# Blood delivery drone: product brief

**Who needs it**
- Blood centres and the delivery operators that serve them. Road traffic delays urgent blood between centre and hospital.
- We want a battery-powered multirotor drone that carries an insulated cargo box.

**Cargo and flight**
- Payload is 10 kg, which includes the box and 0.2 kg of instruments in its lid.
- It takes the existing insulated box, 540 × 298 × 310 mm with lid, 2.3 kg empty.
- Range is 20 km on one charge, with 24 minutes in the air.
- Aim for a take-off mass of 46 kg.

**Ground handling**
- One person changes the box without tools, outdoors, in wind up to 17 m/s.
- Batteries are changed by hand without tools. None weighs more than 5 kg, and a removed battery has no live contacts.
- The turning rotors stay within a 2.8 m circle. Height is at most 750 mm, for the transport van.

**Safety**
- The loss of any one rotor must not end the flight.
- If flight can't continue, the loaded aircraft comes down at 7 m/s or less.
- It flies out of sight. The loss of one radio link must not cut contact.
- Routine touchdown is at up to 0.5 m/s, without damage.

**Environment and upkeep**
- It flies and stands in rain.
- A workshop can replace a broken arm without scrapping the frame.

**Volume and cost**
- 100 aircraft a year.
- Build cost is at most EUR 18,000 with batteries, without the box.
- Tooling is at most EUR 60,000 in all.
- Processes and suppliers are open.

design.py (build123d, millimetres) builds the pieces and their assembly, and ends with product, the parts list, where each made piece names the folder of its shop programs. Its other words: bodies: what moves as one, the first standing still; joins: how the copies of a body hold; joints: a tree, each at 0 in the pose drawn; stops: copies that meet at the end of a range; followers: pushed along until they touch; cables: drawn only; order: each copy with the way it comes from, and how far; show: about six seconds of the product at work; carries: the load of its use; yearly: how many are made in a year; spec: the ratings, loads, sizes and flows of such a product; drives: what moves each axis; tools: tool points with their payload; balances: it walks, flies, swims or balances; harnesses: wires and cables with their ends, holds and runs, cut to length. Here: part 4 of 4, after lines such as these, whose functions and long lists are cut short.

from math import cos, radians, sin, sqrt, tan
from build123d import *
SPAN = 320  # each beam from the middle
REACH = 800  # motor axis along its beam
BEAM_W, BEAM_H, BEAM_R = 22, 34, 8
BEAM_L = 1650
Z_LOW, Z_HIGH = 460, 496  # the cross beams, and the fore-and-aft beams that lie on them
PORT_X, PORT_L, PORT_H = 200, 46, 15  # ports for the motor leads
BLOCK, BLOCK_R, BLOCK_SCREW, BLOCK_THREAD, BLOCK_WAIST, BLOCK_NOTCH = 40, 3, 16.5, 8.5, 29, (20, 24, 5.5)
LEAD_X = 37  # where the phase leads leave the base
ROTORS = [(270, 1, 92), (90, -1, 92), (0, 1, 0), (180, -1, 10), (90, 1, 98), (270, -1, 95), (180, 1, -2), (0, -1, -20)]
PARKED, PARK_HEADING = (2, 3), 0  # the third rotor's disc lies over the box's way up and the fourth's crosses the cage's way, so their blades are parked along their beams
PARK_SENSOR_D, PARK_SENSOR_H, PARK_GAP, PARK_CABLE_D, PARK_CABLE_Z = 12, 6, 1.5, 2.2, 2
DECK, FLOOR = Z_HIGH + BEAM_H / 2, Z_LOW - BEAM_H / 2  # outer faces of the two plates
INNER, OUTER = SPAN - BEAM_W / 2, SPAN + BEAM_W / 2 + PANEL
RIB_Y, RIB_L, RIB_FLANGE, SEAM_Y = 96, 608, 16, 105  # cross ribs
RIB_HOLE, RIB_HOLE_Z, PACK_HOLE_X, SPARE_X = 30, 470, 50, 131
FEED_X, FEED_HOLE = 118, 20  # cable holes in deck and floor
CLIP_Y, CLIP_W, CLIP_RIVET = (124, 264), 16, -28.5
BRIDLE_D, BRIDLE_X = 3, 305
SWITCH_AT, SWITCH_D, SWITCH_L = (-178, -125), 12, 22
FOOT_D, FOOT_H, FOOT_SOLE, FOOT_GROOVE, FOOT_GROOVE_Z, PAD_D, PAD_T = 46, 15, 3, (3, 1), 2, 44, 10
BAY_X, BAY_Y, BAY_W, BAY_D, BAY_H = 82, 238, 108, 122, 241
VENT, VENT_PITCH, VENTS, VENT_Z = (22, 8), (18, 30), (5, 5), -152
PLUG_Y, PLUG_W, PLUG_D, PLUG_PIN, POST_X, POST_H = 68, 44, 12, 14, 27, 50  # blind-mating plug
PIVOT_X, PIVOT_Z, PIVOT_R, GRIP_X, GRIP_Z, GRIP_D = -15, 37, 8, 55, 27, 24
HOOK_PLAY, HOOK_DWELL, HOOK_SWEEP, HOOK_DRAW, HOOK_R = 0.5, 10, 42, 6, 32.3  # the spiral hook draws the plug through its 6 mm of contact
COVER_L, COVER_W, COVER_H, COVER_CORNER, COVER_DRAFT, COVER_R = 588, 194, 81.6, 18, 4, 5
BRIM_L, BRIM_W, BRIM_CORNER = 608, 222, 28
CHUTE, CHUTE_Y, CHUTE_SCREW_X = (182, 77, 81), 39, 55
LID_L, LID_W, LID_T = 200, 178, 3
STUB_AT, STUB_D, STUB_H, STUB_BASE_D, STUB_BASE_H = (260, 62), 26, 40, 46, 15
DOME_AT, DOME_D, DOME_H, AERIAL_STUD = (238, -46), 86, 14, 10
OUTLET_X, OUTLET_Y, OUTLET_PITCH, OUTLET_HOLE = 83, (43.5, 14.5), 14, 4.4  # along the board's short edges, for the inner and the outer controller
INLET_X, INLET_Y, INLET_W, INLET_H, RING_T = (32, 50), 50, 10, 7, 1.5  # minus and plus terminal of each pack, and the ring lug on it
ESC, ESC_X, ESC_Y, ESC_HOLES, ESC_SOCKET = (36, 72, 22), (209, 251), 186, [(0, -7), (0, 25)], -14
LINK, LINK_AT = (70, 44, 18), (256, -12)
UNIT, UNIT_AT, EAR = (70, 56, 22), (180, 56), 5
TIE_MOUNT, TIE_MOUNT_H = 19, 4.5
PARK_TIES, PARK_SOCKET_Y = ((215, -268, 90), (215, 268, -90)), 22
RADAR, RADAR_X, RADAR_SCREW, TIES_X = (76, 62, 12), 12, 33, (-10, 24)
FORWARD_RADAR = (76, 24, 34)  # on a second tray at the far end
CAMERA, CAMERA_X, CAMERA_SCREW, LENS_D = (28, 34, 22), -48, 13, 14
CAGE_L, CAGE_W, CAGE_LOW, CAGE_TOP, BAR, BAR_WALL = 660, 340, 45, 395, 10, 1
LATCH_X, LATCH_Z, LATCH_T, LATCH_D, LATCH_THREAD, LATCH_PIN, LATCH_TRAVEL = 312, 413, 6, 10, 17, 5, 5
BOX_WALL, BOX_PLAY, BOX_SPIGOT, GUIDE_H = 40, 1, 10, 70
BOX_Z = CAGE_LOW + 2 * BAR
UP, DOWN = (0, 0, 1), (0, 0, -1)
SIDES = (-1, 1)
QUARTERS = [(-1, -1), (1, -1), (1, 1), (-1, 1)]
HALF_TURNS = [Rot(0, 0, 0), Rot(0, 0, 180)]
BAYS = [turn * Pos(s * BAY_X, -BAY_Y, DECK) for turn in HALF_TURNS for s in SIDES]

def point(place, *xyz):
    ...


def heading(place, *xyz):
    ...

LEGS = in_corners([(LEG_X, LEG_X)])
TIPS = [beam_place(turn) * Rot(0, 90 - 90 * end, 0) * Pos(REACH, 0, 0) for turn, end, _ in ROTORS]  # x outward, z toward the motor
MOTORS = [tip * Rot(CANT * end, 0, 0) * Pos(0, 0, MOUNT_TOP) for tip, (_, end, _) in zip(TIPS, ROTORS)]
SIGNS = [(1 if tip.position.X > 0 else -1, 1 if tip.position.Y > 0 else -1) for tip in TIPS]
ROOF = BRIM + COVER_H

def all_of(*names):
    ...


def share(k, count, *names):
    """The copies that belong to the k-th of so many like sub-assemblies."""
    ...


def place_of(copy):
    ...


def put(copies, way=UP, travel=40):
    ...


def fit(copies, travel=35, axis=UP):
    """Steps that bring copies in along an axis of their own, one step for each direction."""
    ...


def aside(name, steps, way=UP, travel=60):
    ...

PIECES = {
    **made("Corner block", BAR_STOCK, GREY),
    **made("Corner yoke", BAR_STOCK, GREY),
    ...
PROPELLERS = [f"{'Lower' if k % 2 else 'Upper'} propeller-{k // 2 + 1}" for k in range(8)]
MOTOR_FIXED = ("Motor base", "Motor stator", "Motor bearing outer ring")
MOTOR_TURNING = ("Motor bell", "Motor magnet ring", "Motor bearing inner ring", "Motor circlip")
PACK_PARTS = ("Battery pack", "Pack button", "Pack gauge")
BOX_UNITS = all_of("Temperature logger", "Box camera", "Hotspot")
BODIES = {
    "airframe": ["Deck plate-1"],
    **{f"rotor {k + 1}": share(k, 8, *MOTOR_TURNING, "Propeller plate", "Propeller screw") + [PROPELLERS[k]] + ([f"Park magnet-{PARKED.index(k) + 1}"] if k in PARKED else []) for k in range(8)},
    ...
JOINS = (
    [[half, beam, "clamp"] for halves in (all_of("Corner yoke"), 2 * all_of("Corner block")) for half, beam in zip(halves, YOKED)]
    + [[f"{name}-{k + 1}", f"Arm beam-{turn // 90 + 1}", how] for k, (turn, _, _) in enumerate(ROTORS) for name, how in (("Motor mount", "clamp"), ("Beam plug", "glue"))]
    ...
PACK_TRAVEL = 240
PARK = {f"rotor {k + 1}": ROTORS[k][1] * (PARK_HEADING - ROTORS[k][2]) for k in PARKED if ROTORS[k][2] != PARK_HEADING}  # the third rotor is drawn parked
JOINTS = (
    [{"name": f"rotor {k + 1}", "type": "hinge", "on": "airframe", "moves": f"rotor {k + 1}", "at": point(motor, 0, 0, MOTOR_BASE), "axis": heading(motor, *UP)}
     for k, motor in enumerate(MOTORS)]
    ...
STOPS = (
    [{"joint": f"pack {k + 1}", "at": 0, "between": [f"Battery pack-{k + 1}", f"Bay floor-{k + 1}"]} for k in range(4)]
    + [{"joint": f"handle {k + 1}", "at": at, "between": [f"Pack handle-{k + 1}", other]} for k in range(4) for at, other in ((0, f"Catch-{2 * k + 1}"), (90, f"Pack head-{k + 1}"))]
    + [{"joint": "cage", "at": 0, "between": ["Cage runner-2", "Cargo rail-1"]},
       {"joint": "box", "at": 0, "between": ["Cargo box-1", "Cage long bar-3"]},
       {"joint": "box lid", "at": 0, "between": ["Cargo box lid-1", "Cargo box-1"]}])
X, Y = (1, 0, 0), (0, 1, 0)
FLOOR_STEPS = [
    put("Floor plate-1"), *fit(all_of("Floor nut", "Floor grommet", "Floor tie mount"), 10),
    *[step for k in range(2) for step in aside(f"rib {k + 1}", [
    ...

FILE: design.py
DECK_STEPS = [
    put("Deck plate-1"), *fit(all_of("Flange nut", "Deck nut", "Deck grommet", "Deck tie mount"), 10), put(all_of("Bay collar")), put(all_of("Catch")), *fit(all_of("Catch screw")),
    put(all_of("Corner doubler")), put(all_of("Leg bracket"), DOWN), *fit(all_of("Leg bracket screw")),
    *[step for k in range(4) for step in aside(f"bay {k + 1}", [
        put(f"Bay side-{2 * k + 1}"), put(share(k, 4, "Bay end"), heading(BAYS[k], -1, 0, 0)), put(f"Bay side-{2 * k + 2}", heading(BAYS[k], -1, 0, 0)),
        *fit(share(k, 4, "Bay seam rivet"))], DOWN)],
    *fit(all_of("Bay top rivet")), put(all_of("Arming switch", "Arming knob")), *fit(all_of("Switch nut")),
    put(all_of("Damper", "Radio", "Modem", "Vision computer", "Parachute trigger")), put(all_of("Flight board")), *fit(all_of("Flight board screw", "Unit screw"))]
SENSOR_STEPS = [
    [put("Sensor tray-1"), put(all_of("Height radar", "Landing camera")), *fit(share(0, 2, "Radar screw") + all_of("Camera screw")), {"put": all_of("Radar tie"), "in_place": "tied"}],
    [put("Sensor tray-2"), put("Obstacle radar-1"), *fit(share(1, 2, "Radar screw"))]]
CAGE_STEPS = [
    put("Cage long bar-1"), put(all_of("Cage cross bar")[:5]), put("Cage long bar-2", Y), put(all_of("Cage long bar")[2:]), put(all_of("Box chock")),
    put(all_of("Cage post")), put(all_of("Cage gusset")[:4], DOWN), put(all_of("Cage cross bar")[5:7], UP, 200), put(all_of("Cage cross bar")[7:9]),
    put(all_of("Cage gusset")[4:]), put(all_of("Latch lug")), put(all_of("Cage top bar")), put(all_of("Cage runner")), *fit(all_of("Runner rivet")),
    put(all_of("Cage castor"), DOWN), *fit(all_of("Castor nut")), *fit(all_of("Box guide"), 20, X), put("Cage sign-1", X),
    put("Cargo box-1", UP, 350), *aside("instrumented lid", [put("Cargo box lid-1"), put(BOX_UNITS, DOWN)], UP, 120)]


def beam_steps(n):
    return [put(f"Arm beam-{n}"), *fit(share(n - 1, 4, "Beam sleeve", "Port grommet"), 25)]


def motor_steps(k):
    motor, way = share(k, 8, *MOTOR_FIXED, *MOTOR_TURNING), heading(MOTORS[k], *UP)
    if k not in PARKED:
        return [put(motor, way)]
    n = PARKED.index(k) + 1
    sensor = aside(f"park sensor {k + 1}", [put(f"Park sensor holder-{n}", way), *fit([f"Park sensor-{n}"], 10)], heading(MOTORS[k], *DOWN), 10)
    return aside(f"parking motor {k + 1}", [put(motor, way), *fit([f"Park magnet-{n}"], 10, DOWN), *sensor], way, 40)


# The beams come from outside against the plates' flanges, which set their spacing; the leg bolts set them lengthwise, and the corners are clamped last.
ORDER = [
    *FLOOR_STEPS,
    *[step for s in SIDES for step in aside(f"beam {2 + s}", beam_steps(2 + s), (0, s, 0), 30)],
    *aside("deck", DECK_STEPS, UP, 280),
    *[step for s in SIDES for step in (
        {"group": f"beam {3 - s}", "steps": [*beam_steps(3 - s), put([block for block, (sx, _) in zip(all_of("Corner block"), QUARTERS) if sx == s], DOWN)]},
        {"put": [f"@beam {3 - s}"], "path": [[30 * s, 0, 0], [0, 0, 40]]})],
    *fit(all_of("Edge panel"), 30, (0, -1, 0)), *fit(all_of("Leg bolt", "Beam bolt"), 40), *fit(all_of("Corner yoke")), *fit(all_of("Yoke screw")),
    put(all_of("Bridle clip", "Socket seal")), *fit(all_of("Edge rivet", "Beam rivet", "Deck rivet")),
    *[step for k, tip in enumerate(TIPS) for step in (
        put(f"Motor mount-{k + 1}", heading(tip, *X), 60), *fit(share(k, 8, "Pinch screw")), *fit(share(k, 8, "Mount rivet")), put(f"Beam plug-{k + 1}", heading(tip, *X), 15),
        *motor_steps(k), *fit(share(k, 8, "Motor screw")))],
    *fit(all_of("Clamp saddle"), 20, Y), *fit(all_of("Clamp cap"), 20, Y), *fit(all_of("Clamp screw")),
    *[put(f"Knee brace-{k + 1}", (sx, sy, 0)) for k, (sx, sy) in enumerate(QUARTERS)], *fit(all_of("Brace bolt"), 50), *fit(all_of("Brace nut")),
    *[step for n in range(1, 5) for step in aside(f"leg {n}", [put(f"Leg-{n}"), put(f"Leg cap-{n}"), put(f"Foot-{n}", DOWN), put(f"Foot pad-{n}", DOWN)], DOWN, 80)],
    put(all_of("Hatch")), *fit(all_of("Hatch screw", "Leg screw")),
    *[step for k in range(2) for step in aside(f"sensor carrier {k + 1}", [
        *SENSOR_STEPS[k], put(share(k, 2, "Tray post")), *fit(share(k, 2, "Tray lower screw")), put(share(k, 2, "Bay floor")), *fit(share(k, 2, "Tray upper screw"), 50)], DOWN)],
    *fit(all_of("Bay floor screw")),
    *[step for k, bay in enumerate(BAYS) for step in (
        *aside(f"pack {k + 1}", [put(f"Pack head-{k + 1}"), *fit(share(k, 4, "Pivot insert")), *fit(share(k, 4, "Detent body", "Detent ball")),
                                  put(share(k, 4, *PACK_PARTS), DOWN), *fit(share(k, 4, "Head screw"))], UP, PACK_TRAVEL),
        *fit(share(k, 4, "Wave washer"), 10),
        {**put(f"Pack handle-{k + 1}"), "turn": {"at": point(bay, PIVOT_X, 0, PIVOT_Z + HOOK_R), "axis": heading(bay, 0, -1, 0), "angle": 40}},
        *fit(share(k, 4, "Pivot screw")))],
    *aside("parachutes", [put("Parachute tray-1"), put(all_of("Parachute")), *fit(all_of("Parachute screw"))]), *fit(all_of("Parachute tray screw")),
    put("Cover seal-1"), put(all_of("Cover spacer")),
    *aside("cover", [put("Cover-1"), put(all_of("Antenna base", "Satellite antenna", "Lid seal", "Breather")), put(all_of("Stub antenna")), *fit(all_of("Antenna nut"))], UP, 100),
    *fit(all_of("Cover washer")), *fit(all_of("Cover screw")), put("Parachute lid-1"), put(all_of("Lid strap"), UP, 80),
    *fit(PROPELLERS), *fit(all_of("Propeller plate")), *fit(all_of("Propeller screw")),
    *aside("cage", CAGE_STEPS, X, CAGE_L), *[step for k in range(3) for step in fit(share(k, 3, "Plunger body", "Plunger pin"))]]

# ================================================================ Wiring
# Supply    from                                        feeds
# VBAT      four packs in parallel, 44.4 V, 100 A fuses eight motor controllers behind 50 A fuses, on AWG10: 17.5 A each in the hover, 29 A with a rotor out, 43 A for seconds;
#                                                       rails A and B behind 1 A fuses
# +12V_A    power board U1, 3 A                         flight board 1 with radio and satellite receiver 1, vision computer with camera, height radar: 1.5 A
# +12V_B    power board U2, 3 A                         flight board 2 with modem and satellite receiver 2, parachute trigger, obstacle radar: 1 A
# A pack gives 35 A in the hover, 47 A with one pack out and 86 A for seconds, through AWG6 and bolted terminals, and takes the rotors' braking current back.
# The button on any pack switches all four on or off. They switch on only when each finds its SEATED contact closed, and off when one is lifted with the rotors still,
# so a carried pack's pins and an empty socket are dead; in flight each stays on whatever the bus does.
# Each flight board commands all eight controllers over a CAN bus of its own, A or B. Packs, radars, vision computer and trigger share a third, AUX, with both boards.
# Both flight boards read ARM before take-off and latch it. The controllers' STOP input must be fed to stop them, by the switch at safe or by the parachute trigger,
# so an open or earthed wire stops no motor.
# Controllers 3 and 4 each feed a park sensor (5 V, 20 mA) and read it over a screened lead. At every run-down each turns its blades along the beam and holds them there,
# clear of the cage and the box, with a standing current of 4 A (0.38 N m). STOP blocks all commutation and leaves only this current, which cannot spin the rotor.
MOTOR_LOOP, MOTOR_LEAD = 50, (815, 720)  # pairs: for the inner and the outer controller
SUPPLY_LEAD, COMMAND_LEAD, SUPPLY_TAIL, COMMAND_TAIL = (100, 115), (125, 140), (115, 160), (155, 200)  # before and behind the tie
PACK_LEAD, PACK_DATA_LEAD = 138, 150
PARK_LOOP, PARK_LEAD, PARK_TAIL = 95, 665, 90
LABEL = "numbered sleeve"


def end_on(copy, by, at, out, row=X, **more):
    place = place_of(copy)
    return {"on": copy, "by": by, "at": point(place, *at), "out": heading(place, *out), "row": heading(place, *row), **more}


def header(ref, board="Power board-1", **more):
    return {"board": board, "ref": ref, "keyed": LABEL, **more}


def tie_on(mount, d):
    return {"tie": mount, "at": point(place_of(mount), 0, 0, TIE_MOUNT_H + d / 2 + 0.1), "along": heading(place_of(mount), *X)}


def bay_ties(side, k, s, d):
    """Two ties through the vents of a bay's inner side. The cable is laid and tied on the open floor plate, and hangs from its grommet until these are closed."""
    return {name: {"tie": f"Bay side-{side}", "along": DOWN, "after": f"@sensor carrier {k + 1}",
                   "at": point(HALF_TURNS[k], s * (BAY_X - BAY_W / 2 - d / 2 - 0.2), VENT_PITCH[0] / 2 - BAY_Y, DECK + VENT_Z + row * VENT_PITCH[1])}
            for name, row in (("upper", 1), ("lower", -1))}


def can_pair(name, colours=("yellow", "green")):
    return [(name.format(level), colour, 0.05) for level, colour in zip("HL", colours)]


def bus(rail, amps):
    return [(rail, "red", amps), *can_pair("AUX_{}"), ("GND", "black", amps)]


def pin_for_pin(a, b, size, wires, skip=0):
    return [[net, f"{a}.{pin}", f"{b}.{pin + skip}", f"{size} silicone {colour}", amps] for pin, (net, colour, amps) in enumerate(wires, 1)]


def loom(name, after, a, b, via, size, wires, cover="twisted", **holds):
    return {"name": name, "after": after, "ends": {"a": a, "b": b}, "holds": holds, "runs": [{"via": ["a", *via, "b"], **({"cover": cover} if cover else {})}],
            "wires": pin_for_pin("a", "b", size, wires)}


def cable(name, after, a, b, via, kind, **holds):
    return {"name": name, "after": after, "ends": {"a": a, "b": b}, "holds": holds, "runs": [["a", *via, "b"]], "cables": [{**kind, "from": "a", "to": "b"}]}


def rotor_looms(k):
    (sx, sy), outer, n = SIGNS[k], ROTORS[k][0] % 180 > 0, k + 1
    esc, x = f"Motor controller-{n}", ESC_X[outer]
    here = lambda *points: [(sx * px, sy * py, pz) for px, py, pz in points]
    on_beam = lambda along, z: point(TIPS[k], along - REACH, 0, z)
    from_port = here((INNER, PORT_X - 5, Z_HIGH), (285, 177, 500)) if outer else here((PORT_X - 5, INNER, Z_LOW), (182, 275, 470), (200, 225, 496), (x, ESC_Y + ESC_SOCKET + 22, 501))
    return [
        # The braid guards the leads at the edge of the hatch opening. The plug doesn't pass the beam's sleeves, and is soldered on after threading.
        {"name": f"Motor {n}", "after": f"Motor base-{n}",
         "ends": {"a": end_on(f"Motor base-{n}", "lead", (LEAD_X, 0, 0), DOWN, Y, pitch=4), "b": end_on(esc, "MR60", (0, ESC_SOCKET, ESC[2]), UP, keyed=LABEL, fitted_in_place=True)},
         "holds": {"mouth": {"by": "glue", "on": f"Beam plug-{n}", "at": on_beam(BEAM_L / 2 - 2, -8.5), "along": heading(TIPS[k], -1, 0, 0)}},
         "runs": [["a", MOTOR_LOOP, on_beam(REACH + LEAD_X + 4, 6), "mouth"],
                  {"via": ["mouth", MOTOR_LEAD[outer], on_beam(600, 0), on_beam(SPAN, -9), *from_port, "b"], "cover": "braid"}],
         "wires": pin_for_pin("a", "b", "AWG12", [(f"M{n}_{phase}", "black", 25) for phase in "UVW"])},
        {"name": f"Controller {n}", "after": "Pack socket screw-1",
         "ends": {"power": header(f"J1{n}"), "data": header(f"J2{n}"), "supply": end_on(esc, "XT90", (0, -ESC[1] / 2, 14), (0, -1, 0), keyed=LABEL),
                  "command": end_on(esc, "JST GH 5", (0, 7 - ESC[1] / 2, ESC[2]), UP, keyed=LABEL)},
         "holds": {"floor": tie_on(f"Floor tie mount-{n}", 10.6)},
         "runs": [["power", SUPPLY_LEAD[outer], *here((102, OUTLET_Y[outer], 481)), "floor", SUPPLY_TAIL[outer], *here((x, RIB_Y, RIB_HOLE_Z - 5)), "supply"],
                  {"via": ["data", COMMAND_LEAD[outer], *here((95, OUTLET_Y[outer], 494)), "floor", COMMAND_TAIL[outer], *here((x, RIB_Y, RIB_HOLE_Z + 7), (x, 140, 486)), "command"],
                   "cover": "twisted"}],
         "wires": pin_for_pin("power", "supply", "AWG10", [("GND", "black", 17.5), (f"VESC{n}", "red", 17.5)])
         + pin_for_pin("data", "command", "AWG26", [*can_pair("CAN_A_{}"), ("STOP", "white", 0.01), *can_pair("CAN_B_{}", ("orange", "blue"))])}]


def park_lead(k):
    """The sensor's own lead is threaded once the motor is on, and passes the beam's sleeves on the side away from the phases. Its screen is earthed at the controller only."""
    n, copy, tip, x, (_, sy) = k + 1, PARKED.index(k) + 1, TIPS[k], PARK_TIES[0][0], SIGNS[k]
    on_beam = lambda along, y, z: point(tip, along - REACH, y, z)
    later = {"after": f"@parking motor {n}"}
    cores = [(f"PARK{n}_5V", "red", 0.02), (f"PARK{n}_ANGLE", "white", 0.001), ("GND", "black", 0.02)]
    return cable(f"Park sensor {n}", f"Park sensor-{copy}", end_on(f"Park sensor-{copy}", "lead", (0, -PARK_SENSOR_D / 2, PARK_CABLE_Z), (0, -1, 0)),
                 end_on(f"Motor controller-{n}", "JST GH 3", (x - ESC_X[0], PARK_SOCKET_Y, ESC[2]), UP, keyed=LABEL, **later),
                 [PARK_LOOP, point(MOTORS[k], 12, -30.6, -7.1), on_beam(REACH + 40, -20, 13), "mouth",
                  PARK_LEAD, on_beam(600, -4, 10), on_beam(SPAN, 0, 9), (x, sy * INNER, Z_LOW - 3 * sy), "floor", PARK_TAIL, (x if sy > 0 else ESC_X[0], sy * 224, 486)],
                 {"kind": "3x0.08 screened PTFE cable", "d": PARK_CABLE_D, "cores": [[net, str(pin), str(pin), colour, amps] for pin, (net, colour, amps) in enumerate(cores, 1)]},
                 mouth={"by": "glue", "on": f"Beam plug-{n}", "at": on_beam(BEAM_L / 2 - 2, -6.7, 7), "along": heading(tip, -1, 0, 0), **later},
                 floor={**tie_on(f"Floor tie mount-{12 + copy}", PARK_CABLE_D), **later})


def pack_looms(k):
    socket, (x, y, _) = f"Pack socket-{k + 1}", BAYS[k].position
    sx, sy = x / BAY_X, y / BAY_Y
    here = lambda *points: [(sx * px, sy * py, pz) for px, py, pz in points]
    return [
        *[loom(f"Pack {pole} {k + 1}", "Pack socket screw-1", end_on(terminal, "ring M5", (0, 0, INLET_H), (0, sy, 0), UP, keyed=LABEL),
               end_on(socket, "lead", (-s * sx * sy * PLUG_PIN, 0, 0), DOWN), [PACK_LEAD, *here((PACK_HOLE_X + 4.5 * s, RIB_Y, RIB_HOLE_Z - 3))], "AWG6", [(net, colour, 35)], None)
          for s, terminal, (pole, net, colour) in zip(SIDES, share(k, 4, "Pack terminal"), (("minus", "GND", "black"), ("plus", "VBAT", "red")))],
        loom(f"Pack data {k + 1}", "Pack socket screw-1", header(f"J{k + 5}"), end_on(socket, "lead", (0, PLUG_D / 2, 6), Y, pitch=2),
             [PACK_DATA_LEAD, *here((28, 72, 484), (PACK_HOLE_X, RIB_Y, RIB_HOLE_Z + 7), (76, 140, 497))], "AWG26", [*can_pair("AUX_{}"), ("GND>SEATED", "white", 0.01)])]


def avionics_looms(k):
    """One of the two like channels: flight board, satellite receiver, link unit and radar. The antennas' leads have a loop, so that the cover lifts."""
    n, turn, rail = k + 1, HALF_TURNS[k], f"+12V_{'AB'[k]}"
    board, link, radar, size = f"Flight board-{n}", ("Radio-1", "Modem-1")[k], ("Height radar-1", "Obstacle radar-1")[k], (RADAR, FORWARD_RADAR)[k]
    here = lambda *points: [point(turn, *p) for p in points]
    serial = lambda *nets: [(net, colour, 0.01) for net, colour in zip(nets, ("white", "blue", "grey", "violet"))]
    return [
        loom(f"Flight bus {n}", "@deck", header(f"J3{n}"), header("J1", board),
             [132, *here((80, -10, 502), (FEED_X, -3, 500), (FEED_X, -12, 527)), "deck", 70, *here((132, -56, 543))], "AWG26",
             [*bus(f"{rail}>+12V", 0.6), *can_pair(f"CAN_{'AB'[k]}_{{0}}>CAN_{{0}}", ("orange", "blue")), ("ARM", "white", 0.01)], deck=tie_on(f"Deck tie mount-{2 * k + 1}", 3.6)),
        loom(f"Link {n}", "Unit screw-1", header("J3", board), end_on(link, "JST GH 6", (20, -12, LINK[2]), UP), [65, *here((222, -40, 548))], "AWG26",
             [("+12V", "red", 0.4), *serial("LINK_TX", "LINK_RX", "LINK_CTS", "LINK_RTS"), ("GND", "black", 0.4)]),
        loom(f"Satellite receiver {n}", "Parachute tray screw-1", end_on(f"Satellite antenna-{n}", "JST GH 5", (0, 0, -AERIAL_STUD), DOWN), header("J2", board),
             [180, *here((228, -25, 565), (195, -8, 562), (172, -40, 560), (186, -70, 548))], "AWG26", [("+5V", "red", 0.2), *serial("GNSS_TX", "GNSS_RX", "PPS"), ("GND", "black", 0.2)]),
        cable(f"Antenna {n}", "Parachute tray screw-1", end_on(f"Stub antenna-{n}", "SMA", (0, 0, -STUB_BASE_H - AERIAL_STUD), DOWN), end_on(link, "SMA", (-LINK[0] / 2, 12, 11), (-1, 0, 0), Y),
              [175, *here((248, 45, 553), (226, 40, 550), (220, 68, 545), (248, 78, 533), (268, 55, 525))], {"kind": "RG178 coax", "d": 1.8}),
        cable(f"Radar {n}", "Pack socket screw-1", header(f"J4{n}"), end_on(radar, "M5 4", (0, size[1] / 2 - 12, size[2]), UP, after=f"@sensor carrier {n}"),
              [143, *here((2, -62, 484), (4, -RIB_Y, RIB_HOLE_Z)), "floor", 155, *here((6, -215, 466), (4, -BAY_Y, FLOOR)), "upper", 61, "lower", (90, 75)[k]],
              {"kind": "4x0.14 twisted pair cable", "d": 3.9, "cores": [[net, str(pin), str(pin), colour, amps] for pin, (net, colour, amps) in enumerate(bus(f"RADAR{n}", 0.25), 1)]},
              floor=tie_on(f"Floor tie mount-{8 + n}", 3.9), **bay_ties(4 * k + 4, k, 1, 3.9))]


UNIT_SOCKET = ("JST GH 6", (10, -UNIT[1] / 2, 12), (0, -1, 0))
HARNESSES = [
    *[harness for k in range(8) for harness in rotor_looms(k)],
    *[park_lead(k) for k in PARKED],
    *[harness for k in range(4) for harness in pack_looms(k)],
    *[harness for k in range(2) for harness in avionics_looms(k)],
    loom("Vision bus", "@deck", header("J33"), end_on("Vision computer-1", *UNIT_SOCKET, keyed=LABEL),
         [135, (80, 10, 502), (FEED_X + 2, 0, 500), (FEED_X + 12, 0, 527), "deck", 50], "AWG26", bus("+12V_A", 0.85), deck=tie_on("Deck tie mount-2", 2.7)),
    loom("Trigger bus", "@deck", header("J34"), end_on("Parachute trigger-1", *UNIT_SOCKET, keyed=LABEL),
         [135, (-80, -10, 502), (-FEED_X - 2, 0, 500), (-FEED_X - 12, 0, 527), "deck", 50], "AWG26",
         [*bus("+12V_B", 0.1), ("FEED", "orange", 0.01), ("STOP", "white", 0.01)], deck=tie_on("Deck tie mount-4", 3.3)),
    loom("Arming switch", "Switch nut-1", end_on("Arming switch-1", "lead", (0, 0, -SWITCH_L), DOWN, pitch=2), header("J35", after="@deck"),
         [100, (-160, -124, 478), (-SPARE_X, -RIB_Y, RIB_HOLE_Z - 4), "floor", 150, (-122, -58, 490), (-85, -29, 502)], "AWG26",
         [("FEED", "orange", 0.01), ("ARM", "blue", 0.01), ("STOP", "white", 0.01)], floor={**tie_on("Floor tie mount-12", 2.4), "after": "@deck"}),
    *[loom(f"Parachute {n}", "Parachute tray screw-1", end_on(f"Parachute-{n}", "lead", (-CHUTE[0] / 2, 0, 45), (-1, 0, 0), Y, pitch=1.5),
           end_on("Parachute trigger-1", "JST PH 2", (-22, y, UNIT[2]), UP, keyed=LABEL), via, "AWG26", [(f"FIRE{n}", "orange", 0.01), (f"RETURN{n}", "brown", 0.01)])
      for n, y, via in ((1, 12, [100, (-135, -58, 558)]), (2, -12, [135, (-135, 5, 562)]))],
    cable("Landing camera", "Pack socket screw-1", end_on("Vision computer-1", "USB-C", (0, 14, UNIT[2]), UP, Y, exit=(-1, 0, 0), after="@sensor carrier 1"),
          end_on("Landing camera-1", "USB-C", (CAMERA[0] / 2, 8, 18), X, Y, exit=UP, after="@sensor carrier 1"),
          [80, "deck", 310, (FEED_X - 2, 18, 528), (FEED_X - 4, 2, 505), (85, -25, 503), (20, -55, 492), (-4, -RIB_Y, RIB_HOLE_Z + 4),
           "floor", 155, (-6, -215, 466), (-4, -BAY_Y, FLOOR), "upper", 61, "lower", 105],
          {"kind": "USB cable", "d": 3, "amps": 0.2}, deck={**tie_on("Deck tie mount-5", 3), "after": "@sensor carrier 1"}, floor=tie_on("Floor tie mount-11", 3), **bay_ties(1, 0, -1, 3))]


def bridle(sx, sy):
    """From the lid's edge along the cover's foot and under two clips, then twice round the upper beam behind the corner block, and spliced."""
    r = BRIDLE_D / 2
    way = [((LID_L / 2 + r, LID_W / 2 - 6, ROOF + r), (1, 1, 0)), ((110, COVER_W / 2 - 2, ROOF - 8), (0, 0.2, -1)), ((128, BRIM_W / 2 + 2, DECK + 4), X),
           ((270, BRIM_W / 2 + 2, DECK + r), X), ((BRIDLE_X - 9, 106, DECK + r), X), *[((BRIDLE_X, y, DECK + r), Y) for y in (CLIP_Y[0] - CLIP_W / 2, CLIP_Y[1])],
           ((BRIDLE_X, SPAN, DECK + 3), Y)]
    for k in range(16):
        side, a = k // 2 % 4, radians(90 * (k // 2))
        (u, v), rim = QUARTERS[(3 - side - k % 2) % 4], BEAM_R + r
        way.append(((SPAN + u * (BEAM_W / 2 - BEAM_R) + rim * sin(a), SPAN + BLOCK / 2 + 2 + k * (BRIDLE_D + 0.2) / 8, Z_HIGH + v * (BEAM_H / 2 - BEAM_R) + rim * cos(a)),
                    (cos(a), 0, -sin(a))))
    return {"d": BRIDLE_D, "finish": "#cdbf9c fabric", "through": [["airframe", *[[sx * x, sy * y, z] for x, y, z in station]] for station in way]}


product = {
    "name": "Eight-rotor blood delivery drone with cargo cage",
    "yearly": 100,
    "pieces": PIECES,
    "bodies": BODIES,
    "joins": JOINS,
    "joints": JOINTS,
    "stops": STOPS,
    # The grip presses each ball in by 1.1 mm, and clicks past it with about 13 N.
    "followers": [{"joint": f"detent {n}", "between": [f"Detent ball-{n}", f"Pack handle-{n}"], "toward": -1} for n in range(1, 5)],
    # Direct drive at 0.095 N m an ampere. The loaded hover takes 63 N a rotor: 2,750 rpm, 2.4 N m, 25 A.
    # With one rotor out the hardest-worked take 84 to 89 N: 3.2 to 3.4 N m. The peak torque, which the supply's voltage limits, gives 110 N.
    "drives": [{"joint": f"rotor {k}", "by": [f"Motor stator-{k}", f"Motor magnet ring-{k}"], "rated": 3.4, "peak": 4.2, "speed": 22800} for k in range(1, 9)],
    "tools": [{"on": "Cargo box-1", "at": [0, 0, BOX_Z + BOX_WALL], "payload_kg": 10}],
    "balances": True,
    "carries": [{"on": ["Cage long bar-3", "Cage long bar-4"], "newtons": 100}],
    # Two canopies of 5 m2 bring 51 kg down at 6 m/s. An opening at 5 g asks 1.5 kN of a bridle. Under the lid the bridles lie flat in its foam seal
    "cables": [bridle(sx, sy) for sx, sy in QUARTERS],
    "harnesses": HARNESSES,
    "order": ORDER,
    "show": [
        {"move": PARK, "seconds": 0.3},
        {"move": {"near latch": LATCH_TRAVEL, "far latch": LATCH_TRAVEL}, "seconds": 0.3},
        {"move": {"cage": 450}, "seconds": 0.9},
        {"move": {"cage": 0}, "seconds": 0.9},
        {"move": {"near latch": 0, "far latch": 0, "handle 2": 90}, "seconds": 0.5},
        {"move": {"pack 2": 170}, "seconds": 0.5},
        {"move": {"pack 2": 0}, "seconds": 0.5},
        {"move": {"handle 2": 0, "arm": 90}, "seconds": 0.5},
        {"move": {f"rotor {k}": 1800 + PARK.get(f"rotor {k}", 0) for k in range(1, 9)}, "seconds": 2.5, "steady": True}],
    # 46 kg at take-off less 10 kg of payload, plus the empty box and its instruments, which count as payload.
    "spec": {"grams": 38500, "volts": 44.4, "watts": 5300, "run_hours": 0.4,
             "loads": [{"on": "Motor base-1", "newtons": 110, "way": UP, "at": point(MOTORS[0], 0, 0, 0)},  # full thrust of one rotor
                       {"on": "Foot-1", "newtons": 1400, "way": UP, "at": [*LEGS[0], PAD_T]}]},  # touchdown at 0.5 m/s
}
